We want a benchtop reader for 96-well microplates that does absorbance, fluorescence and luminescence. It's for university and small biotech labs that can't pay for the big machines. Plates are the ANSI/SLAS kind: 127.76 x 85.48 x 14.35 mm, wells 9 mm apart. Users should be able to dial in any colour band from 380 to 700 nm, 20 to 80 nm wide, and also drop in a filter of their own without tools. Absorbance should run from 250 to 900 nm. Cells need warmth, so hold 40 C, and lids mustn't fog.

It'll stand in a bright lab, loaded by hand or by a robot with fingers 15 mm thick and 70 mm wide. The plate has to come right out in front, sit within 0.3 mm of the same place for every reading, and lift out freely. When shut, keep it within 500 wide, 600 deep and 450 high, not counting cords, and under 30 kg so two people can lift it. Any cover should open with one hand at under 40 N, and a big one should stay where it's left. Somebody will open it mid-run, and that mustn't dazzle them or kill the detector. It ships by courier, gets wiped with 70% ethanol, runs on 100 to 240 V through a standard IEC C14 inlet, and talks over USB-B.

Plan on 400 a year, with a build cost under 7,000 euros. We're a small instrument shop, mostly metalwork and assembly. There's no money for steel moulds, and only two people who can align optics.

## Design

**Ninety-six wells, one beam**

Either the optics travel over the plate or the plate travels under the optics. The optics weigh several kilograms and must stay aligned. The plate with its moving stage is about 1.4 kg. So the optics stay fixed and the plate moves.

The outer wells are 99 x 63 mm apart. The sideways axis has 112 mm of travel and uses 9 to 108 mm of it for reading. The in-and-out axis has 240 mm, because it also carries the plate out through the port, and it reads between 172 and 235 mm.

Both axes use 12 mm ball rails and toothed belts. A 20-tooth pulley of 2 mm pitch moves 40 mm a turn, so an eighth step of a 200-step motor is 0.025 mm. The motor's 0.14 N m over a 6.4 mm pulley radius gives 22 N. I estimate 10 N to break the port flap free.

The carrier rides on one rail at its left. A second rail on the right would hold it more stiffly, but it would need a wider carrier and saddle, and two rails set parallel. The price is an overhang: in every position, the plate's centre is about 98 mm beside its ball carriage and 119 mm in front of it.

**Held for reading, free for the robot**

A close nest alone would leave no room for a robot's error. The nest is 128.4 x 86.2 mm, with 0.64 and 0.72 mm of play, and a sprung roller pushes the plate into one corner. The spring gives 2.5 N at 45 mm from the pivot. The roller's line of force passes 63 mm from it, so the plate feels 1.8 N. A filled plate of about 75 g resists with roughly 0.2 N of friction. Near the end of the outward stroke a fixed cam swings the roller about 3 mm clear.

**Any band without a monochromator**

Fixed filters in 20 nm steps from 380 to 700 nm would take 16 on each side, and still give only one bandwidth. Grating monochromators tune freely, but two good ones strain the cost target and our two alignment people.

I use linear variable filters, whose cut-off changes along their length. A long-pass and a short-pass filter in series make a band: moved together they shift it, moved apart they widen it. The short-pass coating runs from 320 to 850 nm over 60 mm, or 8.8 nm a millimetre. Its frame leaves 57 mm open, so a 1 mm slit can use 338 to 832 nm. The dichroic mirror, which parts excitation from emission, is variable too.

Seven slides carry the glass: short-pass, long-pass and slits on each side, and the dichroic. Each runs on a 7 mm rail with a small stepper and a screw of 4 mm lead, so a full step is 0.02 mm, or 0.18 nm. The two short-pass slides also take four fixed filters each, in holders kept by magnets.

For absorbance, a mirror on the dichroic slide sends white light through the well to a bought spectrometer under the stage. Its rated range is 220 to 1000 nm.

The objective moves 25 mm on a screw. Its focus lies from about 1 to 26 mm above the plate's underside, and a 6 mm aperture at its tip masks the neighbouring wells.

**Dark inside a bright lab**

Sealing the whole cabinet would put a critical seal on a large hood that users open. Instead, a black chamber stands between two 6 mm plates, the base and the deck, with its walls between foam tapes squeezed from 2 to 1.4 mm. Above the deck, gasketed covers enclose the filter slides. The cabinet seams then need only overlapping ribs.

The port has a hinged flap, which the carrier pushes open, so it needs no motor. Its foam covers about 1,450 mm2. At 4 kPa that is 5.8 N, or some 135 N mm about the hinge, far more than its light return springs give. A pair of magnets near the top edge does the final squeeze.

**Warm plate, clear lid**

Warm air would need a fan and ducts in the dark chamber. Two 3 mm aluminium plates with foil heaters, 20 W below and 35 W above, need neither. The lower one rides on the sideways stage, 2 mm under the carrier, with a slot for the light. Both cover the whole microplate at every reading position. The upper runs slightly warmer, so that lids stay clear.

**Opening it and shipping it**

The hood turns on two friction hinges of 1.6 N m each. It weighs about 1.1 kg with its centre some 0.2 m from the hinge, so 2.2 N m of weight meets 3.2 N m of friction and it stays put. Gas struts would add parts and push hardest when it is shut. Under the hood, two hatches lift off magnets to reach the filters. A switch at the hood and a magnetic sensor at the flap cut the supply to lamp and detector.

For the courier, one M10 pin screws down through the deck into the carrier. The carrier rides on the sideways stage, so one pin locks both axes.

**Materials and processes for 400 a year**

Steel of the same 6 mm for base and deck would add 6.8 kg each (1.31 litres x 5.2 kg per litre) and break the 30 kg limit. They are aluminium, laser cut, then drilled and tapped. Stage plate and saddle are made the same way.

Housing and hood would need large steel moulds if injected. Bent sheet would need welded lugs and ribs. Polyurethane cast round threaded inserts needs only cheap tools, but wants even walls and scatters in size. So the walls are 4.5 and 3 mm, and the M3 screws that fix the housing's tabs and rear bosses pass 5.5 mm holes under wide washers.

Carrier, optics block and shoes are milled with round inside corners. Lens tubes and pins are turned. Metal in the light path is anodised or blackened.

Motors, rails, belts, glass, lamp, photomultiplier, spectrometer, power supply, hinges and mains inlet are bought.

**Order of assembly**

Posts and stage go on the base, then lower heater, carrier, chamber walls and port, then supply, control board and rear panel. The optics are built and aligned on the bench, dowelled to the deck, and lowered with it. Two plugs join deck and base. The housing, with strip and hood fitted, slides on from the front.

**Check against the brief**

- Size: met. 450 wide, 400 high, and 516 deep from button to mains rocker.
- Mass: estimated at 24 kg (base and deck 7, cast covers 5, other metalwork 8, bought parts and wiring 4); to be weighed.
- Plate and wells: met; all 96 wells reach the axis.
- Fluorescence and luminescence: both have a path to the photomultiplier, luminescence with the lamp off and the slides at their clear windows; sensitivity and stray light from neighbouring wells to be tested.
- Robot access: met. There is 20.8 mm between plate and cabinet, and the nest's long sides are open 90 mm.
- Plate within 0.3 mm: to be tested. Steps are fine enough, but the overhung carrier and the lack of position feedback are the risks.
- 380 to 700 nm in bands of 20 to 80 nm: the travel covers it; band shape to be tested. A 1 mm slit alone blurs about 9 nm.
- Absorbance from 250 to 900 nm: within the spectrometer's rating; to be tested. Below about 300 nm it needs UV-clear plates, as polystyrene absorbs. The plain silica lenses also focus about 2.8 mm shorter at 250 than at 900 nm, so the light reaching the spectrometer at both ends must be worked out.
- Own filters without tools: met only in part. Eight filters swap by hand in their holders, but a loose filter must first be glued into a holder. Before release, the glue must give way to a retainer that users fit by hand, and its grip while the slide moves has to be tested. The model still lacks this retainer. The holders take only 10 mm discs, not the common 12.5 or 25 mm; the buyer must be asked which sizes users own, and the holders and slides redrawn to take them. The fixed dichroics are bonded and can't be changed.
- 40 C, clear lids and darkness in a bright lab: to be tested.
- Covers under 40 N: estimated 28 N for the hood and 12 N for a hatch; to be tested. The hood stays where left by the sum above, but reaches about 665 mm high when open.
- Opened mid-run: both openings have cut-outs; response to be tested.
- Courier: one pin locks both axes; drop and vibration to be tested.
- Ethanol: the cabinet is painted, the carrier is anodised, and the lens below the plate is cemented in flush; wipe test to be done.
- Mains and USB: met, with a C14 inlet, a 100 to 240 V supply and a USB-B socket.
- 7,000 euros: not costed. Variable filters, cast covers and laser-cut plates are meant to serve it, but a priced parts list with labour must show it before release.
- 400 a year: no steel moulds are needed. Our two alignment people would each align 200 readers a year; the hours for one aren't known and must be timed.

design.py (build123d, millimetres) builds the pieces and their assembly, and ends with product, the parts list, where each made piece names the folder of its shop programs. Its other words: bodies: what moves as one, the first standing still; joins: how the copies of a body hold; joints: a tree, each at 0 in the pose drawn; stops: copies that meet at the end of a range; loops: pins that close a linkage; couples: gears, screws, belts and cables; followers: pushed along until they touch; springs: their two ends; order: each copy with the way it comes from, and how far; show: about six seconds of the product at work; yearly: how many are made in a year; spec: the ratings, loads, sizes and flows of such a product; harnesses: wires and cables with their ends, holds and runs, cut to length. Part 1 of 4:

FILE: design.py
"""Multimode microplate reader: cabinet, belt-driven plate stage, warmed dark chamber and sliding-filter optics."""
import math
from functools import cache

from build123d import *


UP, DOWN, FRONT, BACK, LEFT, RIGHT = (0, 0, 1), (0, 0, -1), (0, -1, 0), (0, 1, 0), (-1, 0, 0), (1, 0, 0)
PITCH = {2: 0.4, 3: 0.5, 4: 0.7, 5: 0.8, 10: 1.5}
CLEAR = {2: 2.4, 3: 3.4, 4: 4.5, 5: 5.5}
STANDING = (Align.CENTER, Align.CENTER, Align.MIN)

# Cabinet
WIDTH, DEPTH, HEIGHT, SKIRT_Z = 450, 510, 400, 8
CORNER_R, EDGE_R = 16, 2
BROW_Y, BROW_Z, BROW_R = 90, 385, 250  # the roof falls toward the front
WALL, HOOD_WALL, LIP_WALL, LIP_LAP, LIP_ROOT, RIM_WALL = 4.5, 3, 9, 4, 14, 2  # walls, and the light traps behind the seams
SILL_Z, STRIP_H, STRIP_END = 194, 8, 92
SEAM_Y, SEAM_ANGLE, SEAM_GAP, SEAM_R = 248, 54, 2.5, 12
GRIP_FROM, GRIP_TO, GRIP_Z, GRIP_ANGLE, GRIP_R = (127, 0), (225, 54), 369, 29, 4
KEY_X, BUTTON_Z, LED_Z, BUTTON_D, BUTTON_HOLE, LED_HOLE = -181, 159, 175, 6.6, 8, 4.4
PORT_X, PORT_Z, PORT_W, PORT_H = -103, 88, 198, 52
FEET, FOOT_H = [(x, y) for x in (-194, 194) for y in (17, 486)], 10
HINGE_X, HINGE_Y, HINGE_Z, HINGE_PITCH, BARREL_R, HOOD_OPEN = (-165, 165), 282, 381.5, 30, 6.5, 90
ARM_T, ARM_W, ARM_REACH, ARM_TAB, PAD_Z = 3, 60, 50, 28, 388  # swan-neck hinge arms
MAGNET_D, MAGNET_T, MAGNET_SEAT, SMALL_MAGNET, SMALL_SEAT = 6, 3, 6.1, 3, 3.1
CATCHES, CATCH_Z, CATCH_GAP = [(x, 14) for x in (-100, 100)], SILL_Z + STRIP_H + LIP_LAP, 1  # two pairs of magnets draw the hood shut with 10 N, against its hinges and its switch
LUGS, LUG_HOLE = [(x, 9.5) for x in (-150, 0, 150)], 4.8
TABS, TAB_SIZE = [(x, y) for x in (-211, 211) for y in (250, 460)], (18, 50)  # the side walls reach under the base, and carry it when the reader is lifted
BOSSES = [(x, 388) for x in (-201, -67, 67, 201)]
CAST_PLAY, CAST_HOLE, WIDE_WASHER_T = 1, 5.5, 0.8  # room for the castings' 0.3 % of scatter

# Chassis
PLATE_T, SHEET_T, STAGE_T = 6, 2, 5
CHASSIS_X, CHASSIS_Y0, CHASSIS_Y1 = 218.5, 5, 506
BASE_Z, DECK_Z = FOOT_H + PLATE_T, 128
CEILING_Z = DECK_Z - PLATE_T
FOAM_T, SQUEEZED_T, TAPE_W = 2, 1.4, 5
WALL_SPAN = (BASE_Z + SQUEEZED_T, CEILING_Z - SQUEEZED_T)  # the chamber's walls stand between two runs of foam tape
DOWEL_D, DOWEL_L, DOWEL_TIGHT, DOWEL_FREE = 3, 10, 2.98, 3.02
POST, POST_R, POST_X, POST_Y = 12, 2.5, 210, (22, 384, 500)
POSTS = [(x, y) for y in POST_Y for x in (-POST_X, POST_X)]
WALL_Z, SIDE_Z = (38, 100), (46, 92)
WALL_HOLES = [(x, z) for x in (-POST_X, POST_X) for z in WALL_Z]
FRONT_Y, REAR_Y, SIDE_X = POST_Y[0] - POST / 2, POST_Y[1] + POST / 2, POST_X + POST / 2
GROMMET_D, PIERCED_D, WALL_GROMMETS, DECK_GROMMETS = 20, 4, [(50, 45), (85, 45), (122, 45)], [(150, 440), (85, 325)]
SUPPLY_AT, CONTROL_AT, INLET_AT, FAN_AT, EARTH_AT, BASE_EARTH_AT = (-118, 448), (118, 454), (-5, 75), (-120, 86), (-50, 95), (12, 494)
CONTROL_SIZE, CONTROL_LIFT, SUPPLY_LIFT, USB_X, PCB_T = (164, 100), 10, 6, 50, 1.6

# Port and flap
RECESS, FRAME_WALL, WINDOW_W, WINDOW_Z = 8, 2, 187, (75, 108)
FLAP_Y, FLAP_Z, FLAP_L, FLAP_T, FLAP_W = 3.5, 68.3, 43, 6, 193
FLAP_SPRING_X, COIL_R, COIL_WIRE, COIL_PITCH, COIL_TURNS, COIL_LEG = (-89.5, 89.5), 1.9, 0.6, 0.65, 11, 9
SEAL_Z, CORNER_4, HEEL = (FLAP_Z + 3.5 - PORT_Z, FLAP_Z + FLAP_L - PORT_Z), 2.2, 1.7  # round inside corners for a 4 mm cutter
FLAP_CATCH, CATCH_PROUD, EAR = (-89, 104.8), 0.3, 3.9  # a pair of magnets, 1.2 apart, draws the flap 25 % into its seal
FLAP_SENSOR, REED_D, REED_L, REED_SEAT = (-FLAP_CATCH[0], FLAP_CATCH[1]), 5, 19, 5.1
PORT_SCREWS = [(PORT_X + x, 68.5) for x in (-70, 0, 70)]

# Carrier, with an SBS nest for an SBS plate
PLATE_X, PLATE_Y, PLATE_L, PLATE_W, PLATE_H = -88.5, -63.5, 127.76, 85.48, 14.35
PLATE_BODY, PLATE_BODY_R, WELL_PITCH = (123.8, 81.6), 2, 9
NEST_L, NEST_W, NEST_LEAD = 128.4, 86.2, 1
NEST = (PLATE_X + (PLATE_L - NEST_L) / 2, PLATE_Y + (PLATE_W - NEST_W) / 2)  # the plate lies in the rear right corner
CARRIER_Z, RELIEF, SEAT, RIM, CARRIER_FOOT = 77, 4, 4.5, 8, 7
CARRIER_X, CARRIER_Y = (-195, -19), (-118, -9)
BEAM_X, BEAM_H, BEAM_STEP, BEAM_END = -177, (21, 23), -62, 40
PIVOT, TAIL, KNEE, LEVER_W, LEVER_T, NOSE_D, NOSE_ANGLE, PUSHER_SWING = (-168, -25), (-170, 27), (-168, -95), 8, 4, 14, 52, 3
NOSE = tuple(c - s / 2 + PLATE_BODY_R - (PLATE_BODY_R + NOSE_D / 2) * f(math.radians(NOSE_ANGLE)) for c, s, f in zip((PLATE_X, PLATE_Y), PLATE_BODY, (math.cos, math.sin)))
JOURNAL_D, JOURNAL_L = 4, LEVER_T + 0.3  # lever and roller turn on shouldered pins
PUSH_Y, PUSH_Z, PUSH_L = -70, CARRIER_Z + SEAT + LEVER_T / 2, 14.6  # the pusher's spring
CAM_X, CAM_HOLES, CAM_FOOT, CAM_H = -172.5, (25, 37), 12, 30
LOCK_Y, LOCK_SLOT_Z, LOCK_HOLE, PARK = -72, 19.5, 4.8, 150
LOCK_D, LOCK_TRAVEL, LOCK_WASHER, LOCK_HEAD, CLIP_T = 10, 10.5, 2, (18, 14), 0.9
LOCK_SEAT, PIN_TURN = LOCK_TRAVEL + LOCK_WASHER, 360 * LOCK_TRAVEL / PITCH[LOCK_D]
CLIP_GROOVE, THREAD_RELIEF = (7, -PLATE_T - CLIP_T - 0.05, -PLATE_T), (7.7, LOCK_SEAT - 2.5, LOCK_SEAT)  # diameter, from, to

# Stage. Rails: width, height, counterbore floor, hole pitch, screw; carriages: length, width, top, holes along and across
RAIL_12, CARRIAGE_12, LONG_12 = (12, 8, 3.5, 25, 3), (34.7, 27, 13, 15, 20), (45.4, 27, 13, 20, 20)
RAIL_7, CARRIAGE_7 = (7, 4.8, 2.5, 15, 2), (22.5, 17, 8, 8, 12)
STAGE_Z = 46
SADDLE_Z = STAGE_Z + CARRIAGE_12[2] + STAGE_T
X_HOME, X_TRAVEL, X_RAIL_Y, X_RAIL_L = -168, 112, (60, 280), 175
Y_OUT, Y_TRAVEL, Y_RAIL_X, Y_RAIL_L, Y_READ = 55, 240, -186, 300, 165
PULLEY_R, BELT_W, BELT_LIFT, TENSION = 20 / math.pi, 6, 6, (-4.5, 1.5)  # GT2, 20 teeth; the motors slide in to take the belts, and out to tension them
X_IDLER, X_MOTOR, Y_IDLER, Y_MOTOR = (-196, 250), (-26, 250), (-162.5, 29), (-162.5, 349)
X_CLAMP, Y_CLAMP = (X_HOME, X_MOTOR[1] - PULLEY_R), (Y_MOTOR[0] - PULLEY_R, 89)
CLAMP_L, CLAMP_H, CLAMP_SLIT, SLIT_DEPTH, TOOTH_D = 20, 12, (-0.42, 0.28), 10.2, 1.2
STAGE_X, STAGE_Y, STAGE_POSTS = (-213, 52), (44, 310), [(-200, 90), (-200, 220), (40, 60), (40, 290)]
X_TRIP = 1  # the saddle's sensor switches this far off the stop, where the carrier passes the port and its own sensor reaches it
X_SENSOR, Y_SENSOR, Y_SENSOR_LIFT, SENSOR_H, SENSOR_HOLES = (X_HOME - CARRIAGE_12[0] / 2 + X_TRIP, 299), (-204.5, Y_OUT + Y_TRAVEL), 20, 7.5, [(-6, 0), (6, 0)]
ANCHOR_X, ANCHOR_HOLE, ANCHOR_T = -115, (0, -9), 1.2  # the saddle's wires roll in a U between two screwed tie anchors
NEMA_17, NEMA_8 = (42.3, 20, 31, 3, 22, 5), (20, 28, 16, 2, 15, 4)  # side, length, hole pitch, thread, pilot, shaft

# Incubator
HEATER_T, FOIL_T, HEATER_Y, LOWER_X, UPPER_X, LOWER_LIFT, UPPER_DROP = 3, 0.6, (65, 215), (PLATE_X - 65, PLATE_X + 65), (-150, 100), 8, 10
LOWER_POSTS, BEAM_SLOT = [(x, y) for x in (-135, -42) for y in (80, 200)], 11 * WELL_PITCH  # the lower plate rides on the saddle, under the whole microplate
UPPER_POSTS, FOIL_Y = [(x, y) for x in (-140, 90) for y in (80, 200)], (HEATER_Y[0] + 22, HEATER_Y[1] - 22)

# Optics, about the point where the beams cross
AXIS_X, AXIS_Y, LEG = -30, 140, 86
BLOCK_T, BLOCK_Y, BLOCK_TOP, ARCH_Y, ARCH_Z, SHOULDER = 30, (-48, 124), 112, (-25, 85), -47, (29, 32)
BORE_D, LENS_D, SEAT_D, LENS_SEAT, RING_L, RING_BORE, APERTURE_D, DIODE_SEAT, SAMPLER_Y, SELECTOR_AT = 10.5, 12, 12.1, 10, 8, 9.8, 6, 8.1, 25, 72
COLLECTOR_H, COLLECTOR_RING_Z = 20, 5  # two lenses, crown to crown, image the well on the spectrometer's slit
BED_L, BED_T, LANE, BEAM_V, SCREW_V, MAGNET_V, SLIDE_AT, SLIDE_LEAD = 150, 8, 24, 28, 17, 33, 43, 4
BED_W, BED_SCREWS, BED_DOWELS = {3: 68, 1: 24}, {3: 12, 1: 3}, {3: 28, 1: 8.5}  # by the number of lanes
SHOE_U, SHOE_W, SHOE_FOOT, SHOE_TOP, SHOE_LIP, BLADE_HOLES = (-7, 7, 19), 16, 3, 38, 1.5, [(12, -4), (12, 4)]
NUT_D, NUT_L, NUT_SEAT, NUT_SLOT, SCREW_WAY, HOME_MAGNET_L, HOME_POCKET = 7, 15, 7.1, (7.04, 0.6), 5.4, 6, (7, 4)
BLADE_U, BLADE_W, BLADE_T, GLASS_T, GLASS_SEAT, LVF_U, LVF_L, OPEN_U = (-154, 18.5), 20, 3, 1, 1.2, -58, 60, -95
SINK = {2: 4.5, 3: 6.8, 4: 9}
FILTER_U, MIRROR_U, POLARISER_U, SLITS = (-108, -120.5, -133, -145.5), (-111, -127, -143), (-118, -138), {-38: 1, -58: 2, -78: 4}
FILTER_D, MIRROR_D, HOLDER_W, HOLDER_T, HOLDER_TAB, SPIGOT, SPIGOT_L, HOLDER_MAGNET_V = 10, 14, 12, 4, 7, 10, 2, 7.6
SLIT_T, CHANNEL_W, CHANNEL_WEB = 1, 52, 12
MOTOR_PLATE_Y, MOTOR_PLATE_TOP, OPTICS_BOARD_Y, OPTICS_BOARD_LIFT = 160, 106, (1, 156), 5
OPTICS_BOARD_HOLES = [(y, z) for y in (28, 150) for z in (26, 100)] + [(6, 6)]
TUBE_D, TUBE_L, TUBE_ROOM, TIP_Z, APERTURE_T, FOCUS_X, FOCUS_SPAN, FOCUS_LEAD = 20, 72, 28, 102, 1, -32, (-5, 20), 1  # the focus lies 1 to 26 over the plate's base
BUSH_D, BUSH_L, BUSH_TIGHT, BUSH_FREE, FOCUS_SENSOR_X = 23, 10, 22.98, 23.04, 22.5
LEG_DOWELS = [(0, -35), (0, 102)]
LEG_HOLES = [(x, y) for x in (-8, 8) for _, y in LEG_DOWELS]
FOCUS_HOLES, LAMP_HOLES, PMT_HOLES, COLLECTOR_HOLES = [(0, -17), (0, 17)], [(0, -26), (0, 26)], [(0, -19), (0, 19)], [(0, -12), (0, 12)]
MOTOR_PLATE_X = BLOCK_T / 2 + BED_L
MOTOR_PLATE_FEET = [(MOTOR_PLATE_X + PLATE_T / 2, y) for y in (-25, 140)]

# Light-tight covers on both sides of the optics block, with walls between emission, dichroic and excitation. Rooms as (y, z) limits
SLEEVE_ROOMS = [((-22, 23), (25, 100)), ((-36.5, 23), (25, 94)), ((-42.5, 41), (-36.5, 22.5)), ((43.5, 119), (-36.5, 22.5))]
SHROUD_ROOMS = [((-22, 23), (25, 100)), ((-17, 41), (-15.5, 22.5)), ((43.5, 106), (-15.5, 22.5))]
COVER_WALL, FLANGE_W, FLANGE_T, SHROUD_L, SHROUD_EARS = 2.5, 5, 3, 115, [(-31, 96), (-26, 12), (38, -24.5), (115, 15)]
HATCH_X, HATCH_OPENING, HATCH_SIZE, HATCH_T, COLLAR_H, HATCH_FIN, HATCH_MAGNETS = -77, (80, 45), (108, 55), 3, 4.5, 12, [(-49, 0), (49, 0)]

# Key board and hood switch
KEY_Y, KEY_LIFT, KEY_HOLES, STEM_SOCKET, SWITCH_Z, SWITCH_SET = 9, 5, [(-11, 0), (11, 0)], (3.6, 3), 208, 3
BRACKET_Y, BRACKET_W = KEY_Y + PCB_T + KEY_LIFT, 34

# Mains switch in the inlet: for each pole a sprung plunger sits in the cup of a rocking blade and throws it over centre
ROCKER_AT, ROCKER_TILT, ROCKER_W, TRUNNION_D, TRUNNION_L, POLE_Y = (0, 14, 2), 9, 12.8, 2, 15, (-3.5, 3.5)
GUIDE_D, GUIDE_BORE, GUIDE_Z, PLUNGER_D, BALL_R, NECK_R, PLUNGER_REACH = 4.2, 2.6, (-8, 1), 2.5, 1.2, 0.6, 10
SNAP_D, SNAP_WIRE, SNAP_RATE, SNAP_FREE, SNAP_L = 2.4, 0.3, 1.1, 7, 4.8
CONTACT_W, CONTACT_T, CONTACT_X, CUP_H, CUP_W, CUP_LIP, CRADLE_H = 3, 0.8, 6.5, 5, 3.6, 0.6, 4
THROW = math.degrees(math.asin(PLUNGER_REACH * math.sin(math.radians(ROCKER_TILT)) / CUP_H))  # the blade's tilt to either side
FULCRUM_DROP = PLUNGER_REACH * math.cos(math.radians(ROCKER_TILT)) + CUP_H * math.cos(math.radians(THROW))

# Sockets on the boards: x, y and the turn of the row
CONTROL_SOCKETS = {"J1": (-70, 28, 90), "J3": (-70, 10, 90), "J4": (-34, -22, 0), "J5": (-51, -22, 0), "J6": (-16, -22, 0), "J7": (-6, -22, 0), "J8": (-68, -22, 0), "J9": (52, -22, 0),
                   "J10": (7, -22, 0), "J11": (32, 8, 0), "J12": (19, -22, 0)}
OPTICS_SOCKETS = {"J1": (60, 14, 0), "J2": (84, 14, 0), "J3": (108, 14, 0), "J4": (14, 84, -90), "J5": (14, 60, -90), "J6": (14, 36, -90), "J7": (14, 14, -90), "J8": (42, 14, 0),
                  "J9": (147, 52, 90), "J10": (147, 84, 90), "J11": (44, 97, 0), "J12": (126, 14, 0), "J13": (143, 14, 0), "J14": (58, 97, 0), "J15": (56, 38, 0)}
KEY_SOCKET, TIE_MOUNT_H, PLATE_GROMMET = (0, -13), 3.6, (40, -64)


def at(x, y, z, up=UP):
    """A place whose z axis points along up."""
    return Location(Plane((x, y, z), x_dir=BACK if up[0] else RIGHT, z_dir=up))


def on_z(points, z, up=UP, about=(0, 0)):
    return [at(about[0] + x, about[1] + y, z, up) for x, y in points]


def on_y(points, y, up=BACK, about=(0, 0)):
    return [at(about[0] + x, y, about[1] + z, up) for x, z in points]


def on_x(points, x, up=RIGHT):
    return [at(x, y, z, up) for y, z in points]


def grid(dx, dy, about=(0, 0)):
    return [(about[0] + i * dx / 2, about[1] + j * dy / 2) for i in (-1, 1) for j in (-1, 1)]


def each(frames, places):
    return [frame * place for frame in frames for place in places]


def block(x, y, z, mode=Mode.ADD):
    """A box between two limits on each axis, in the open BuildPart."""
    with Locations((x[0], y[0], z[0])):
        Box(x[1] - x[0], y[1] - y[0], z[1] - z[0], align=Align.MIN, mode=mode)


def panel(x, y, mode=Mode.ADD):
    """A rectangle between two limits on each axis, in the open BuildSketch."""
    with Locations((x[0], y[0])):
        Rectangle(x[1] - x[0], y[1] - y[0], align=Align.MIN, mode=mode)


def bore(d, depth, places, sink=0):
    """Holes that run down from each place, countersunk to sink."""
    with Locations(*places):
        Cylinder(d / 2, depth, align=(Align.CENTER, Align.CENTER, Align.MAX), mode=Mode.SUBTRACT)
        if sink:
            Cone(d / 2, sink / 2, (sink - d) / 2, align=(Align.CENTER, Align.CENTER, Align.MAX), mode=Mode.SUBTRACT)


def tapped(d, depth, places):
    """Blind threads, drilled three pitches deeper."""
    bore(d, depth, places)
    bore(d - PITCH[d], depth + 3 * PITCH[d], places)


def drilled(d, depth, places):
    """Blind holes that end in the drill's point."""
    add(put(turned((0, 0), (d / 2, 0), (d / 2, -depth), (0, -depth - 0.3 * d)), places), mode=Mode.SUBTRACT)


def dowel_holes(d, places):
    """Blind holes for half a dowel, drilled deeper than they are reamed."""
    bore(d, DOWEL_L / 2 + 0.5, places)
    bore(round(d - 0.2, 1), DOWEL_L / 2 + 1.5, places)


def slots(d, travel, depth, places):
    """Slots that run down from each place, along its x axis."""
    with BuildSketch(*map(Plane, places)) as cut:
        SlotCenterToCenter(travel, d)
    add(extrude(cut.sketch, -depth, mode=Mode.PRIVATE), mode=Mode.SUBTRACT)


def turned(*profile):
    """A round piece from its (radius, z) outline."""
    with BuildPart() as piece:
        with BuildSketch(Plane.XZ):
            Polygon(*profile, align=None)
        revolve(axis=Axis.Z)
    return piece.part


def folded(path, thickness, plane, width):
    """Sheet bent along a path of its middle, with an inner radius of one thickness."""
    with BuildPart() as sheet:
        with BuildSketch(plane):
            with BuildLine():
                FilletPolyline(*path, radius=1.5 * thickness)
            trace(line_width=thickness)
        extrude(amount=width)
    return sheet.part


def rail_holes(rail, length, skip=1):
    count = length // rail[3]
    return [((k - (count - 1) / 2) * rail[3], 0) for k in range(0, count, skip)]


# Places that several pieces share
GLASS_Z, NUT_U = BLADE_T - GLASS_SEAT, sum(SHOE_U[1:]) / 2
OPTICS = Pos(AXIS_X, AXIS_Y, DECK_Z + LEG)
SELECTORS = [Pos(BLOCK_T / 2, SELECTOR_AT, -BEAM_V), Rot(-90, 0, 0) * Pos(BLOCK_T / 2, -SELECTOR_AT, -BEAM_V)]  # excitation, emission
DICHROIC = Rot(-45, 0, 0) * Pos(BLOCK_T / 2, -SHOE_W / 2 - GLASS_Z - GLASS_T, -BEAM_V)
SELECTOR_BEDS = each(SELECTORS, [Pos(0, LANE / 2, 0)])
LANES = each(SELECTOR_BEDS, [Pos(0, w, 0) for w in (-LANE, 0, LANE)]) + [DICHROIC]  # short-pass, long-pass and slit, twice; dichroic
HATCHES = [Pos(HATCH_X, y[0] + HATCH_OPENING[1] / 2, z[1] + COLLAR_H) for y, z in SHROUD_ROOMS[::-2]]  # excitation, emission
SENSOR_SEATS, FOCUS_SENSOR = [Pos(*X_SENSOR), Pos(*Y_SENSOR) * Rot(0, 0, 90)], Pos(FOCUS_SENSOR_X, 0, -PLATE_T) * Rot(180, 0, -90)
ANCHORS = [at(ANCHOR_X, Y_MOTOR[1], -STAGE_T, DOWN), at(ANCHOR_X + X_TRAVEL / 2, Y_MOTOR[1], 0)]  # under the saddle, on the base
SAMPLER = Pos(0, SAMPLER_Y, 0) * Rot(-45, 0, 0) * at(0, 0, 0, BACK)
X_RAILS = [Pos(X_HOME + X_TRAVEL / 2, y, 0) for y in X_RAIL_Y]
Y_RAIL = Pos(Y_RAIL_X, Y_OUT + Y_TRAVEL / 2, 0) * Rot(0, 0, 90)
X_STOPS = [(X_HOME + X_TRAVEL / 2 + s * (X_TRAVEL + CARRIAGE_12[0] + 4) / 2, X_RAIL_Y[0] + 9) for s in (-1, 1)]
Y_STOPS = [(Y_RAIL_X - 9, Y_OUT + Y_TRAVEL / 2 + s * (Y_TRAVEL + LONG_12[0] + 4) / 2) for s in (-1, 1)]
X_CARRIAGE_HOLES = [p for y in X_RAIL_Y for p in grid(*CARRIAGE_12[3:], (X_HOME, y))]
Y_CARRIAGE_HOLES = grid(*LONG_12[3:], (Y_RAIL_X, Y_OUT))
CLAMP_HOLES = [(-6, 4), (6, 4)]
CLAMPS = [Pos(*X_CLAMP, 0), Pos(*Y_CLAMP, 0) * Rot(0, 0, -90)]
LEAF_HOLES = [(x + s * HINGE_PITCH / 2, HINGE_Y + HINGE_PITCH / 2) for x in HINGE_X for s in (-1, 1)]
TAB_HOLES = [(x, HINGE_Y - ARM_REACH - ARM_TAB + 10) for x, _ in LEAF_HOLES]
SUPPLY_HOLES, CONTROL_HOLES = grid(117, 77), grid(CONTROL_SIZE[0] - 10, CONTROL_SIZE[1] - 10) + [(USB_X - 22, CONTROL_SIZE[1] / 2 - 5)]
INLET_HOLES, FAN_HOLES, SWITCH_HOLES = [(-20, 0), (20, 0)], grid(50, 50), [(-4.75, 0), (4.75, 0)]
FULCRUMS = [Pos(ROCKER_AT) * Pos(0, y, -FULCRUM_DROP) for y in POLE_Y]
BRACKET_FEET = [(CAM_X, y) for y in CAM_HOLES]
LEVER = Pos(*PIVOT, CARRIER_Z + SEAT) * Rot(0, 0, -PUSHER_SWING) * Pos(-PIVOT[0], -PIVOT[1], 0)  # held open by the cam
FLAP_OPEN = math.degrees(math.acos((CARRIER_Z - FLAP_Z) / math.hypot(FLAP_L, FLAP_T / 2)) + math.atan2(FLAP_T / 2, FLAP_L))  # its tip under the carrier
CORNER_RISE = CORNER_4 - math.sqrt(CORNER_4 ** 2 - (CORNER_4 + FRAME_WALL - (PORT_W - FLAP_W) / 2) ** 2)  # of the recess's round corners, under the flap's ends
FRAME_LIP = (FLAP_Z - PORT_Z + PORT_H / 2 - FRAME_WALL - CORNER_RISE, FLAP_Y)
FLAP_STOP = math.degrees(math.acos(FLAP_T / 2 / math.hypot(*FRAME_LIP)) + math.atan2(*FRAME_LIP))  # its face on the frame's lip
FLAP_AXIS, COIL_ANGLE = Pos(PORT_X, FLAP_Y, FLAP_Z), 360 * COIL_TURNS - 90 + FLAP_OPEN


def bed_end(offset, x, up):
    return on_x([(-offset, -BED_T / 2), (offset, -BED_T / 2)], x, up)


def bed_ends(offsets, x, up):
    return each(SELECTOR_BEDS, bed_end(offsets[3], x, up)) + each([DICHROIC], bed_end(offsets[1], x, up))


# ---- Cabinet
@cache
def cabinet(inset):
    """The outer form, or the room that lies inset inside it, open below and behind."""
    x, bottom, rear = WIDTH / 2 - inset, SKIRT_Z - inset, DEPTH + inset
    with BuildPart() as body:
        with BuildSketch(Plane.YZ) as side:
            Polygon((0, bottom), (rear, bottom), (rear, HEIGHT - inset), (BROW_Y, HEIGHT - inset), (0, BROW_Z - inset), align=None)
            fillet(side.vertices().group_by(Axis.Y)[-1].sort_by(Axis.X)[0], BROW_R - inset)
        extrude(amount=WIDTH, both=True)
        with BuildSketch(Plane.XY.offset(bottom)) as plan:
            panel((-x, x), (inset, rear))
            fillet(plan.vertices().group_by(Axis.Y)[0], CORNER_R - inset)
        extrude(amount=HEIGHT + LIP_WALL, mode=Mode.INTERSECT)
        if not inset:
            rims = [e for f in body.faces() if abs(f.normal_at().Z) > 0.9 for e in f.edges()]
            fillet([e for e in rims if e.center().Y < DEPTH and (abs(e.center().X) > 1 or e.center().Y < 1)], EDGE_R)
    return body.part


def hood_side(grow):
    """All that lies before the slanted seam and above the strip."""
    low, high, lean = SILL_Z + STRIP_H, HEIGHT + 20, 1 / math.tan(math.radians(SEAM_ANGLE))
    with BuildPart() as zone:
        with BuildSketch(Plane.YZ) as side:
            Polygon((-20, low), (SEAM_Y - (HEIGHT - low) * lean, low), (SEAM_Y + 20 * lean, high), (-20, high), align=None)
            fillet(side.vertices().group_by(Axis.Y)[0].sort_by(Axis.X)[-1], SEAM_R)
            if grow:
                offset(amount=grow)
        extrude(amount=WIDTH, both=True)
    return zone.part


def make_housing():
    with BuildPart() as traps:  # ribs that lap the hood and the deck
        add(hood_side(LIP_ROOT) - hood_side(-LIP_LAP))
        block((-WIDTH, WIDTH), (0, CHASSIS_Y1), (DECK_Z + 1, DECK_Z + 1 + WALL))
    with BuildPart() as housing:
        add(cabinet(0) - cabinet(WALL))
        add(hood_side(SEAM_GAP), mode=Mode.SUBTRACT)
        block((-WIDTH, WIDTH), (-1, STRIP_END), (SILL_Z, HEIGHT), Mode.SUBTRACT)
        add((cabinet(WALL) - cabinet(LIP_WALL)) & traps.part)
        block((-POST_X, POST_X), (HINGE_Y + 3, HINGE_Y + 28), (PAD_Z, HEIGHT - WALL))
        block((RIM_WALL - WIDTH / 2, WIDTH / 2 - RIM_WALL), (CHASSIS_Y1, DEPTH), (0, HEIGHT - RIM_WALL), Mode.SUBTRACT)  # rebate for the rear panel
        for x, y in CATCHES:
            block((x - 6, x + 6), (WALL, y + 6), (CATCH_Z - 8, CATCH_Z))
        bore(MAGNET_SEAT, MAGNET_T, HOOD_MAGNETS[:2])
        for x, y in LUGS:
            block((x - 8, x + 8), (WALL, y + 4), (BASE_Z, BASE_Z + 10))
        with Locations(*[(math.copysign(WIDTH / 2 - EDGE_R - TAB_SIZE[0] / 2, x), y, FOOT_H - WALL) for x, y in TABS]):
            Box(*TAB_SIZE, WALL, align=STANDING)
        bore(CAST_HOLE, WALL, on_z(TABS, FOOT_H))
        for x, z in BOSSES:
            block((x - 7.5, x + 7.5), (CHASSIS_Y1 - 14, CHASSIS_Y1), (z - 8, z + 8))
        with Locations((PORT_X, WALL / 2, PORT_Z)):
            Box(PORT_W + 2 * CAST_PLAY, WALL, PORT_H + 2 * CAST_PLAY, mode=Mode.SUBTRACT)
        bore(BUTTON_HOLE, WALL, [at(KEY_X, 0, BUTTON_Z, FRONT)])
        bore(LED_HOLE, WALL, [at(KEY_X, 0, LED_Z, FRONT)])
        bore(4, 6, SMALL_INSERTS)
        bore(6, 8, HINGE_INSERTS)
    return housing.part


SMALL_INSERTS = on_z(LUGS, BASE_Z, DOWN) + on_y(BOSSES, CHASSIS_Y1)
HINGE_INSERTS, HOOD_INSERTS = on_z(LEAF_HOLES, PAD_Z, DOWN), on_z(TAB_HOLES, PAD_Z, DOWN)
HOOD_MAGNETS = on_z(CATCHES, CATCH_Z) + on_z(CATCHES, CATCH_Z + CATCH_GAP, DOWN)


def make_hood():
    along = (Vector(GRIP_TO) - Vector(GRIP_FROM)).normalized()
    across = Plane((*GRIP_FROM, GRIP_Z), x_dir=(along.Y, -along.X, 0), z_dir=-along)
    slope, apex = math.tan(math.radians(GRIP_ANGLE)), GRIP_R - GRIP_R / math.tan(math.radians(GRIP_ANGLE / 2))
    with BuildPart() as backing:
        with BuildSketch(across):
            Polygon((-5, -10), (60, -10 - 65 * slope), (60, 40), (-5, 40), align=None)
        extrude(amount=140, both=True)
        x = KEY_X - 2.5  # the rib that presses the hood switch
        block((x - 2, x + 2), (1, BRACKET_Y + 10), (SWITCH_Z + 8.1, HEIGHT))
        block((-WIDTH, WIDTH), (HINGE_Y - ARM_REACH - ARM_TAB, HINGE_Y - ARM_REACH - 3), (PAD_Z, HEIGHT))
        for x, y in CATCHES:
            block((x - 6, x + 6), (1, y + 6), (CATCH_Z + CATCH_GAP, CATCH_Z + CATCH_GAP + 8))
    with BuildPart() as hood:
        add((cabinet(0) - (cabinet(HOOD_WALL) - backing.part)) & hood_side(0))
        with BuildSketch(across) as scoop:
            Polygon((apex, 0), (60, (apex - 60) * slope), (60, 0), align=None)
            fillet(scoop.vertices().sort_by(Axis.X)[0], GRIP_R)
        extrude(amount=140, both=True, mode=Mode.SUBTRACT)
        bore(6, 8, HOOD_INSERTS)
        bore(MAGNET_SEAT, MAGNET_T, HOOD_MAGNETS[2:])
    return hood.part


def make_strip():
    with BuildPart() as strip:
        with BuildSketch() as plan:
            panel((-WIDTH / 2, WIDTH / 2), (0, STRIP_END))
            fillet(plan.vertices().group_by(Axis.Y)[0], CORNER_R)
            with Locations((0, WALL + STRIP_END)):
                RectangleRounded(WIDTH - 2 * WALL, 2 * STRIP_END, CORNER_R - WALL, mode=Mode.SUBTRACT)
        extrude(amount=STRIP_H)
    return strip.part


ARM_LEG, ARM_TOP = -BARREL_R - ARM_T / 2, PAD_Z - HINGE_Z - ARM_T / 2
ARM_PATH = [(ARM_LEG, -7), (ARM_LEG, -ARM_REACH), (-ARM_REACH, -ARM_REACH), (-ARM_REACH, ARM_TOP), (-ARM_REACH - ARM_TAB, ARM_TOP)]


def make_hinge_arm():
    with BuildPart() as arm:
        add(folded(ARM_PATH, ARM_T, Plane.YZ.offset(-ARM_W / 2), ARM_W))
        bore(5, ARM_T, on_y(grid(HINGE_PITCH, HINGE_PITCH)[::2], -BARREL_R))
        bore(CLEAR[5], ARM_T, on_z(TAB_HOLES[:2], PAD_Z - HINGE_Z, about=(-HINGE_X[0], -HINGE_Y)))
    return arm.part


# ---- Chassis
def chassis_plate():
    with BuildPart() as plate:
        with BuildSketch() as plan:
            panel((-CHASSIS_X, CHASSIS_X), (CHASSIS_Y0, CHASSIS_Y1))
            fillet(plan.vertices().group_by(Axis.Y)[0], CORNER_R - CHASSIS_Y0)
        extrude(amount=-PLATE_T)
        bore(CLEAR[4], PLATE_T, on_z(POSTS, 0))
    return plate.part


def make_base():
    with BuildPart() as base:
        add(chassis_plate())
        bore(4, PLATE_T, on_z(FEET + STAGE_POSTS + [BASE_EARTH_AT], 0))
        bore(3, PLATE_T, on_z(CONTROL_HOLES, 0, about=CONTROL_AT) + on_z(TABS, 0) + [ANCHORS[1] * Pos(*ANCHOR_HOLE)])
        bore(CLEAR[3], PLATE_T, on_z(SUPPLY_HOLES, 0, about=SUPPLY_AT))
        bore(LUG_HOLE, PLATE_T, on_z(LUGS, 0))
        bore(CLEAR[4], PLATE_T, on_z(POSTS, -PLATE_T, DOWN), sink=SINK[4])  # flush, for the housing's tabs to slide past
    return base.part


def make_deck():
    with BuildPart() as deck:
        add(chassis_plate())
        bore(BUSH_TIGHT, PLATE_T, [at(AXIS_X, AXIS_Y, 0)])  # the focus tube's lower bush
        bore(DOWEL_TIGHT, PLATE_T, on_z(LEG_DOWELS, 0, about=(AXIS_X, AXIS_Y)))
        bore(GROMMET_D, PLATE_T, on_z(DECK_GROMMETS, 0))
        bore(LOCK_D, PLATE_T, [at(Y_RAIL_X, LOCK_Y + PARK, 0)])
        bore(3, PLATE_T, on_z(UPPER_POSTS, 0))
        bore(CLEAR[4], PLATE_T, on_z(LEG_HOLES, 0, about=(AXIS_X, AXIS_Y)))
        bore(CLEAR[3], PLATE_T, on_z(BRACKET_FEET, 0) + on_z(MOTOR_PLATE_FEET, 0, about=(AXIS_X, AXIS_Y)))
    return deck.part


def make_post():
    with BuildPart() as post:
        with BuildSketch():
            RectangleRounded(POST, POST, POST_R)
        extrude(amount=CEILING_Z - BASE_Z)
        tapped(4, 12, [at(0, 0, 0, DOWN), at(0, 0, CEILING_Z - BASE_Z)])
        bore(3, POST, on_y([(0, z - BASE_Z) for z in WALL_Z], POST / 2) + on_x([(0, z - BASE_Z) for z in SIDE_Z], POST / 2))
    return post.part


CHAMBER_PATH = [(s * (SIDE_X + SHEET_T / 2), y) for s, y in ((-1, REAR_Y), (-1, FRONT_Y - SHEET_T / 2), (1, FRONT_Y - SHEET_T / 2), (1, REAR_Y))]
SIDE_SCREWS = [at(s * (SIDE_X + SHEET_T), POST_Y[1], z, (s, 0, 0)) for s in (-1, 1) for z in SIDE_Z]


def make_chamber_wall():
    with BuildPart() as wall:
        add(folded(CHAMBER_PATH, SHEET_T, Plane.XY.offset(WALL_SPAN[0]), WALL_SPAN[1] - WALL_SPAN[0]))
        block((PORT_X - WINDOW_W / 2 - 1, PORT_X + WINDOW_W / 2 + 1), (0, FRONT_Y), (WINDOW_Z[0] - 1, WINDOW_Z[1] + 1), Mode.SUBTRACT)
        bore(CLEAR[3], SHEET_T, on_y(WALL_HOLES + PORT_SCREWS, FRONT_Y) + SIDE_SCREWS)
    return wall.part


def make_rear_wall():
    with BuildPart() as wall:
        block((-SIDE_X - SHEET_T, SIDE_X + SHEET_T), (0, SHEET_T), WALL_SPAN)
        bore(CLEAR[3], SHEET_T, on_y(WALL_HOLES, SHEET_T))
        bore(GROMMET_D, SHEET_T, on_y(WALL_GROMMETS, SHEET_T))
    return wall.part


def make_rear_panel():
    inset = RIM_WALL + CAST_PLAY
    with BuildPart() as rear:
        with BuildSketch(Plane.XZ):
            panel((inset - WIDTH / 2, WIDTH / 2 - inset), (FOOT_H, HEIGHT - inset))
            with Locations(INLET_AT):
                RectangleRounded(27.5, 47.5, 2, mode=Mode.SUBTRACT)  # IEC C14 inlet with switch and fuse
            with Locations((CONTROL_AT[0] + USB_X, BASE_Z + CONTROL_LIFT + PCB_T + 5.5)):
                RectangleRounded(15, 14, 1, mode=Mode.SUBTRACT)  # USB-B
            with Locations(FAN_AT):
                with GridLocations(6, 0, 7, 1):
                    SlotOverall(52, 3.5, rotation=90, mode=Mode.SUBTRACT)
            with Locations((CONTROL_AT[0], FAN_AT[1])):
                with GridLocations(7, 0, 19, 1):
                    SlotOverall(44, 3.5, rotation=90, mode=Mode.SUBTRACT)
        extrude(amount=-SHEET_T)
        bore(CAST_HOLE, SHEET_T, on_y(BOSSES, SHEET_T))
        bore(CLEAR[3], SHEET_T, on_y(WALL_HOLES, SHEET_T) + on_y(INLET_HOLES, SHEET_T, about=INLET_AT) + on_y(FAN_HOLES, SHEET_T, about=FAN_AT))
        bore(4, SHEET_T, on_y([EARTH_AT], SHEET_T))
    return rear.part


BRACKET_SIDE = Plane.YZ.offset(KEY_X - BRACKET_W / 2)
BRACKET_PATH = [(BRACKET_Y + SHEET_T / 2, SWITCH_Z + 6), (BRACKET_Y + SHEET_T / 2, DECK_Z + SHEET_T / 2), (CAM_HOLES[1] + 6, DECK_Z + SHEET_T / 2)]


def make_key_bracket():
    with BuildPart() as bracket:
        add(folded(BRACKET_PATH, SHEET_T, BRACKET_SIDE, BRACKET_W))
        block((KEY_X - 9, KEY_X + 9), (0, BRACKET_Y + SHEET_T), (BUTTON_Z + KEY_SOCKET[1] - 6, BUTTON_Z + KEY_SOCKET[1] + 6), Mode.SUBTRACT)
        bore(CLEAR[3], SHEET_T, on_z(BRACKET_FEET, DECK_Z + SHEET_T))
        bore(CLEAR[3], SHEET_T, on_y(KEY_HOLES, BRACKET_Y, FRONT, (KEY_X, BUTTON_Z)))
        slots(CLEAR[2], SWITCH_SET, SHEET_T, each(on_y(SWITCH_HOLES, BRACKET_Y, FRONT, (KEY_X, SWITCH_Z)), [Rot(0, 0, 90)]))  # the hood switch is set in height
    return bracket.part


def make_key_gasket():
    """Keeps out the light that passes the button and the lamp; squeezed to 4.5."""
    with BuildPart() as gasket:
        with BuildSketch():
            with Locations((0, 7)):
                RectangleRounded(14, 28, 2)
        extrude(amount=6)
        bore(9, 6, [at(0, 0, 6)])
        bore(LED_HOLE, 6, [at(0, LED_Z - BUTTON_Z, 6)])
    return gasket.part


def make_button():
    d, depth = STEM_SOCKET
    return turned((0, depth), (d / 2, depth), (d / 2, 0), (BUTTON_D / 2, 0), (BUTTON_D / 2, 5.5), (BUTTON_D / 2 - 0.5, 6), (0, 6))


# ---- Port and flap
def port_window(mode):
    with Locations((0, sum(WINDOW_Z) / 2 - PORT_Z)):
        RectangleRounded(WINDOW_W, WINDOW_Z[1] - WINDOW_Z[0], CORNER_4, mode=mode)


def coil_ends(x):
    """Where the fixed and the moving end of a flap spring lie along the hinge."""
    length = COIL_PITCH * COIL_ANGLE / 360
    return x - length / 2, x + length / 2


def make_port_frame():
    depth, x, z = FRONT_Y - SHEET_T, FLAP_CATCH[0], FLAP_CATCH[1] - PORT_Z
    with BuildPart() as frame:
        with BuildSketch(Plane.XZ) as face:
            Rectangle(PORT_W, PORT_H)
            port_window(Mode.SUBTRACT)
            panel((-PORT_W / 2, x + EAR + 1), (z - EAR, PORT_H / 2))
            panel((FLAP_SENSOR[0] - EAR - 1, PORT_W / 2), (z - EAR, PORT_H / 2))
            fillet([v for v in face.vertices() if abs(v.X) < PORT_W / 2 and 0 < v.Y], CORNER_4)
        extrude(amount=-depth)
        with BuildSketch(Plane.XZ):
            RectangleRounded(PORT_W - 2 * FRAME_WALL, PORT_H - 2 * FRAME_WALL, CORNER_4)
        extrude(amount=-RECESS, mode=Mode.SUBTRACT)
        bore(MAGNET_SEAT, MAGNET_T - CATCH_PROUD, [at(x, RECESS, z, FRONT)])
        bore(REED_SEAT, depth - RECESS, [at(FLAP_SENSOR[0], RECESS, z, FRONT)])
        bore(3, depth - RECESS, on_y(PORT_SCREWS, depth, about=(-PORT_X, -PORT_Z)))
        bore(1, depth - RECESS, on_y([(coil_ends(x)[0], FLAP_Z + COIL_R - PORT_Z) for x in FLAP_SPRING_X], depth))
        bore(2, FRAME_WALL + 0.5, [at(s * PORT_W / 2, FLAP_Y, FLAP_Z - PORT_Z, (s, 0, 0)) for s in (-1, 1)])
    return frame.part


def make_seal():
    """Soft open-cell polyurethane foam, 4 kPa at 25 %."""
    with BuildPart() as seal:
        with BuildSketch(Plane.XZ) as face:
            panel((-FLAP_W / 2, FLAP_W / 2), SEAL_Z)
            fillet(face.vertices(), 2)
            port_window(Mode.SUBTRACT)
        extrude(amount=FOAM_T)
    return seal.part


FLAP_MAGNET, REED_MAGNET = on_y([FLAP_CATCH, FLAP_SENSOR], FLAP_T / 2, about=(0, -FLAP_Z))


def make_flap():
    with BuildPart() as flap:
        with BuildSketch(Plane.XZ.offset(-FLAP_T / 2)) as face:
            panel((-FLAP_W / 2, FLAP_W / 2), (-FLAP_T / 2, FLAP_L))
            fillet(face.vertices().group_by(Axis.Y)[-1], 2)
            for x in FLAP_SPRING_X:
                with Locations((x, -3)):
                    RectangleRounded(9, 13, CORNER_4, mode=Mode.SUBTRACT)
        extrude(amount=FLAP_T)
        chamfer(flap.edges().filter_by(Axis.X).group_by(Axis.Z)[0], HEEL)
        bore(MAGNET_SEAT, MAGNET_T, [FLAP_MAGNET])
        bore(SMALL_SEAT, SMALL_MAGNET, [REED_MAGNET])
        bore(2.1, 15, [at(s * FLAP_W / 2, 0, 0, (s, 0, 0)) for s in (-1, 1)])
        bore(1, 8, on_z([(coil_ends(x)[1], COIL_R) for x in FLAP_SPRING_X], 2.5, DOWN))
    return flap.part


def make_flap_spring():
    start, end = coil_ends(0)
    coil = Location(Plane((start, 0, 0), x_dir=UP, z_dir=RIGHT)) * Helix(COIL_PITCH, end - start, COIL_R)
    with BuildPart() as spring:
        with BuildLine() as wire:
            Line(coil @ 0 + Vector(BACK) * COIL_LEG, coil @ 0)
            add(coil)
            Line(coil @ 1, coil @ 1 + Vector(UP).rotate(Axis.X, FLAP_OPEN) * COIL_LEG)
        with BuildSketch(Plane(wire.wire() @ 0, z_dir=wire.wire() % 0)):
            Circle(COIL_WIRE / 2)
        sweep(path=wire.wire(), is_frenet=True)
    return spring.part


# ---- Carrier
def make_carrier():
    (left, right), (front, rear), bay, tail = CARRIER_X, CARRIER_Y, BEAM_X + 17, Y_CLAMP[1] + CLAMP_L / 2
    with BuildPart() as carrier:
        with BuildSketch() as plan:
            Polygon((left, front), (right, front), (right, rear), (bay + 25, rear), (bay, rear + 25), (bay, tail), (BEAM_X, tail), (BEAM_X, Y_OUT + 15),
                    (left - 5, Y_OUT + 15), (left - 5, BEAM_END), (left, BEAM_END - 10), align=None)
            fillet(plan.vertices().group_by(Axis.Y)[0], 1)
            fillet([v for v in plan.vertices() if (v.X, v.Y) in ((BEAM_X, Y_OUT + 15), (bay + 25, rear), (bay, rear + 25))], 4.5)
        extrude(amount=BEAM_H[1])
        block((BEAM_X, right), (front, BEAM_END), (RIM, BEAM_H[1]), Mode.SUBTRACT)
        block((left, BEAM_X), (front, BEAM_STEP), BEAM_H, Mode.SUBTRACT)
        block((left - 5, right), (BEAM_END, tail), (CARRIER_FOOT, BEAM_H[1]), Mode.SUBTRACT)
        with BuildSketch(Plane.XY.offset(SEAT)) as pusher_bay:
            Polygon((BEAM_X, front + 3), (bay + 14, front + 3), (bay + 14, front + 24), (bay, front + 24), (bay, rear), (bay + 30, rear), (bay + 30, BEAM_END), (BEAM_X, BEAM_END), align=None)
            fillet([v for v in pusher_bay.vertices() if v.Y < rear or v.X == BEAM_X], CORNER_4)
            with Locations(NEST):
                Rectangle(NEST_L, NEST_W)
                with GridLocations(NEST_L - 2, NEST_W - 2, 2, 2):
                    Circle(2.5)
        extrude(amount=RIM, mode=Mode.SUBTRACT)
        with BuildSketch(Plane.XY.offset(RIM - NEST_LEAD)):
            with Locations(NEST):
                Rectangle(NEST_L, NEST_W)
        extrude(amount=NEST_LEAD, taper=-45, mode=Mode.SUBTRACT)
        block((NEST[0] - 42, NEST[0] + 48), (front, rear), (RELIEF, RIM), Mode.SUBTRACT)  # long sides open to a gripper
        with BuildSketch():
            with Locations(NEST):
                RectangleRounded(NEST_L - 8, NEST_W - 8, 5)
        extrude(amount=RIM, mode=Mode.SUBTRACT)
        with BuildSketch(Plane.XY.offset(LOCK_SLOT_Z)):
            with Locations((Y_RAIL_X, LOCK_Y - 8)):
                SlotOverall(32, 5, rotation=90)
        extrude(amount=2, mode=Mode.SUBTRACT)
        bore(LOCK_HOLE, 7.5, [at(Y_RAIL_X, LOCK_Y, BEAM_H[0])])  # takes the transport pin
        bore(3, SEAT, [at(*PIVOT, SEAT)])
        for d, depth in ((4, 9), (4 - PITCH[4], BEAM_X - left)):  # the spring lies in the plain bore beyond its screw
            bore(d, depth, [at(left, PUSH_Y, PUSH_Z - CARRIER_Z, LEFT)])
        bore(CLEAR[3], CARRIER_FOOT, on_z(Y_CARRIAGE_HOLES, CARRIER_FOOT) + each(CLAMPS[1:], on_z(CLAMP_HOLES, CARRIER_FOOT)))
    return carrier.part


PAD_AT = (-189.5, 88.5)


def make_nose_pad():
    with BuildPart() as pad:
        Box(10, 9, 1, align=STANDING)
    return pad.part


def make_pusher():
    with BuildPart() as pusher:
        with BuildSketch():
            with BuildLine():
                FilletPolyline(TAIL, PIVOT, KNEE, NOSE, radius=LEVER_W)
            trace(line_width=LEVER_W)
            with Locations(TAIL, NOSE):
                Circle(LEVER_W / 2)
            with Locations((PIVOT[0] - LEVER_W / 2, PUSH_Y)):
                Rectangle(4, 3.6, mode=Mode.SUBTRACT)  # the spring's seat
        extrude(amount=LEVER_T)
        bore(JOURNAL_D, LEVER_T, [at(*PIVOT, LEVER_T)])
        bore(3, LEVER_T, on_z([TAIL, NOSE], LEVER_T))
    return pusher.part


def make_pusher_nose():
    """A roller, so that the plate slides on into its corner."""
    return turned((JOURNAL_D / 2, 0), (NOSE_D / 2, 0), (NOSE_D / 2, LEVER_T - 0.5), (NOSE_D / 2 - 0.5, LEVER_T), (JOURNAL_D / 2, LEVER_T))


def make_pivot_pin():
    """Pressed home to its shoulder, at z = 0."""
    r, top = JOURNAL_D / 2 - 0.05, JOURNAL_L + 1.5
    return turned((0, -3.8), (1.3, -3.8), (1.51, -3.5), (1.51, 0), (r, 0), (r, JOURNAL_L), (3, JOURNAL_L), (3, top - 0.3), (2.7, top), (0, top))


def make_pusher_spring():
    return turned((1.15, 0), (1.5, 0), (1.5, PUSH_L), (1.15, PUSH_L))


def make_cam():
    """Its ramp begins beyond the place to which the pin swings in an empty carrier."""
    face = (LEVER * Pos(*TAIL, 0)).position.X - 1.5 - CAM_X
    with BuildPart() as cam:
        block((-5, 5), (19, 43), (-CAM_FOOT, 0))
        with BuildSketch():
            Polygon((-3.5, 19), (face, 19), (face, TAIL[1] + 1.5), (-2.9, 43), (-3.5, 43), align=None)
        extrude(amount=-CAM_H)
        bore(4, 8, on_z([(0, y) for y in CAM_HOLES], 0))  # for brass inserts
    return cam.part


def make_transport_pin():
    """M10 in the deck, with a knurled head. It is turned tight at either end: down on its washer, or up against its clip."""
    tip, (groove, low, high), (relief, end, head), r, top = CARRIER_Z + BEAM_H[1] + 2 - DECK_Z, CLIP_GROOVE, THREAD_RELIEF, LOCK_HEAD[0] / 2, LOCK_SEAT + LOCK_HEAD[1]
    return turned((0, tip), (1.25, tip), (2.25, tip + 1), (2.25, tip + 7), (4, tip + 8.75), (4, low), (groove / 2, low), (groove / 2, high), (4, high), (LOCK_D / 2, high + 1), (LOCK_D / 2, end),
                  (relief / 2, end), (relief / 2, head), (r, head), (r, top - 0.5), (r - 0.5, top), (0, top))


# ---- Stage
def motor_seat(place):
    middle, travel = place * Pos(sum(TENSION) / 2, 0), TENSION[1] - TENSION[0]
    slots(NEMA_17[4] + 0.5, travel, STAGE_T, [middle])
    slots(3.6, travel, STAGE_T, each([middle], on_z(grid(NEMA_17[2], NEMA_17[2]), 0)))


def make_stage_plate():
    with BuildPart() as plate:
        with BuildSketch() as plan:
            panel(STAGE_X, STAGE_Y)
            fillet(plan.vertices(), 5)
        extrude(amount=-STAGE_T)
        motor_seat(at(*X_MOTOR, 0))
        bore(8, STAGE_T, [at(AXIS_X, AXIS_Y, 0)])
        bore(CLEAR[4], STAGE_T, on_z(STAGE_POSTS, 0))
        bore(CLEAR[3], STAGE_T, on_z(COLLECTOR_HOLES, 0, about=(AXIS_X, AXIS_Y)))
        bore(4, STAGE_T, on_z(X_STOPS, 0))
        bore(3, STAGE_T, each(X_RAILS, on_z(rail_holes(RAIL_12, X_RAIL_L), 0)) + on_z([X_IDLER], 0) + each(SENSOR_SEATS, on_z(SENSOR_HOLES, 0)))
    return plate.part


def make_saddle():
    left, right, (x, y), wing = Y_RAIL_X - 14, X_HOME + 14, Y_MOTOR, ANCHOR_X + 9
    with BuildPart() as saddle:
        with BuildSketch() as plan:
            Polygon((left, 20), (right, 20), (right, y - 83), (x + 22, y - 83), (x + 22, y - 11), (wing, y - 11), (wing, y + 24), (left, y + 24), align=None)
            for end, middle in LOWER_POSTS[2:]:  # arms for the lower heating plate
                panel((right, end + 8), (middle - 8, middle + 8))
            fillet(plan.vertices(), 3)
        extrude(amount=-STAGE_T)
        motor_seat(at(x, y, 0) * Rot(0, 0, 90))
        bore(CLEAR[3], STAGE_T, on_z(X_CARRIAGE_HOLES, 0) + each(CLAMPS[:1], on_z(CLAMP_HOLES, 0)), sink=SINK[3])
        bore(4, STAGE_T, on_z(Y_STOPS, 0))
        bore(3, STAGE_T, each([Y_RAIL], on_z(rail_holes(RAIL_12, Y_RAIL_L), 0)) + on_z(LOWER_POSTS + [Y_IDLER], 0) + [ANCHORS[0] * Pos(*ANCHOR_HOLE)])
    return saddle.part


def make_belt_clamp():
    """It is pushed on the belt at the bench, ten teeth in the row of holes; saddle or carrier then shuts the slit."""
    with BuildPart() as clamp:
        block((-CLAMP_L / 2, CLAMP_L / 2), (-4, 8), (-CLAMP_H, 0))
        block((-CLAMP_L, CLAMP_L), CLAMP_SLIT, (-SLIT_DEPTH, 0), Mode.SUBTRACT)
        bore(TOOTH_D, SLIT_DEPTH, on_z([(x, 0.45) for x in range(-9, 10, 2)], 0))
        bore(3, CLAMP_H, on_z(CLAMP_HOLES, 0))
    return clamp.part

def heating_plate(span, posts, opening, up):
    with BuildPart() as plate:
        with BuildSketch() as plan:
            panel(span, HEATER_Y)
            fillet(plan.vertices(), 5)
            add(opening, mode=Mode.SUBTRACT)
        extrude(amount=HEATER_T)
        bore(CLEAR[3], HEATER_T, on_z(posts, HEATER_T * (up == UP), up), sink=SINK[3])
    return plate.part


def make_lower_heating_plate():
    return heating_plate(LOWER_X, LOWER_POSTS, Pos(PLATE_X, AXIS_Y) * SlotCenterToCenter(BEAM_SLOT, BORE_D), UP)


def make_upper_heating_plate():
    return heating_plate(UPPER_X, UPPER_POSTS, Pos(AXIS_X, AXIS_Y) * Circle(TUBE_D / 2 + 0.5), DOWN)


# ---- Optics
def lens_seat(*places):
    bore(SEAT_D, LENS_SEAT, places)


def make_optics_block():
    (front, rear), half = BLOCK_Y, BLOCK_T / 2
    with BuildPart() as body:
        with BuildSketch(Plane.YZ) as side:
            Polygon((front, -LEG), (ARCH_Y[0], -LEG), (ARCH_Y[0], ARCH_Z), (ARCH_Y[1], ARCH_Z), (ARCH_Y[1], -LEG), (rear, -LEG), (rear, SHOULDER[1]), SHOULDER,
                    (SHOULDER[0], BLOCK_TOP), (front, BLOCK_TOP), align=None)
            fillet([v for v in side.vertices() if round(v.Y) == ARCH_Z or (round(v.X), round(v.Y)) == SHOULDER], 4.5)
        extrude(amount=half, both=True)
        windows = [(f * at(0, 2, BEAM_V, RIGHT), CHANNEL_W + 6, 28) for f in SELECTORS]
        windows += [(Rot(-45, 0, 0) * at(half, -1.5, 0, RIGHT), 10, 36), (SAMPLER * at(half, 0, 5, RIGHT), 28, 10)]
        for place, length, width in windows:
            with BuildSketch(Plane(place)):
                RectangleRounded(length, width, 4.2)
            extrude(amount=-BLOCK_T, mode=Mode.SUBTRACT)
        lamp, detector, tube = at(0, rear, 0, BACK), at(0, 0, BLOCK_TOP), at(0, 0, ARCH_Z, DOWN)
        bore(BORE_D, rear + 1, [lamp])
        bore(BORE_D, BLOCK_TOP - ARCH_Z, [detector])
        lens_seat(lamp, detector)
        bore(TUBE_D + 1, TUBE_ROOM, [tube])
        bore(BUSH_FREE, BUSH_L - PLATE_T + 0.5, [tube])  # centres the focus plate by its bush
        bore(DIODE_SEAT, -ARCH_Z - 1, [at(0, SAMPLER_Y, ARCH_Z, DOWN)])
        bore(CLEAR[3], BLOCK_T, bed_ends(BED_SCREWS, 0, RIGHT))
        dowel_holes(DOWEL_FREE, bed_ends(BED_DOWELS, 0, RIGHT) + on_z(LEG_DOWELS, -LEG, DOWN))
        tapped(3, 9, each([lamp], on_z(LAMP_HOLES, 0)) + on_z(PMT_HOLES, BLOCK_TOP) + on_z(FOCUS_HOLES, ARCH_Z, DOWN) + on_x(SHROUD_EARS, -half, LEFT))
        tapped(4, 12, on_z(LEG_HOLES, -LEG, DOWN))
    return body.part
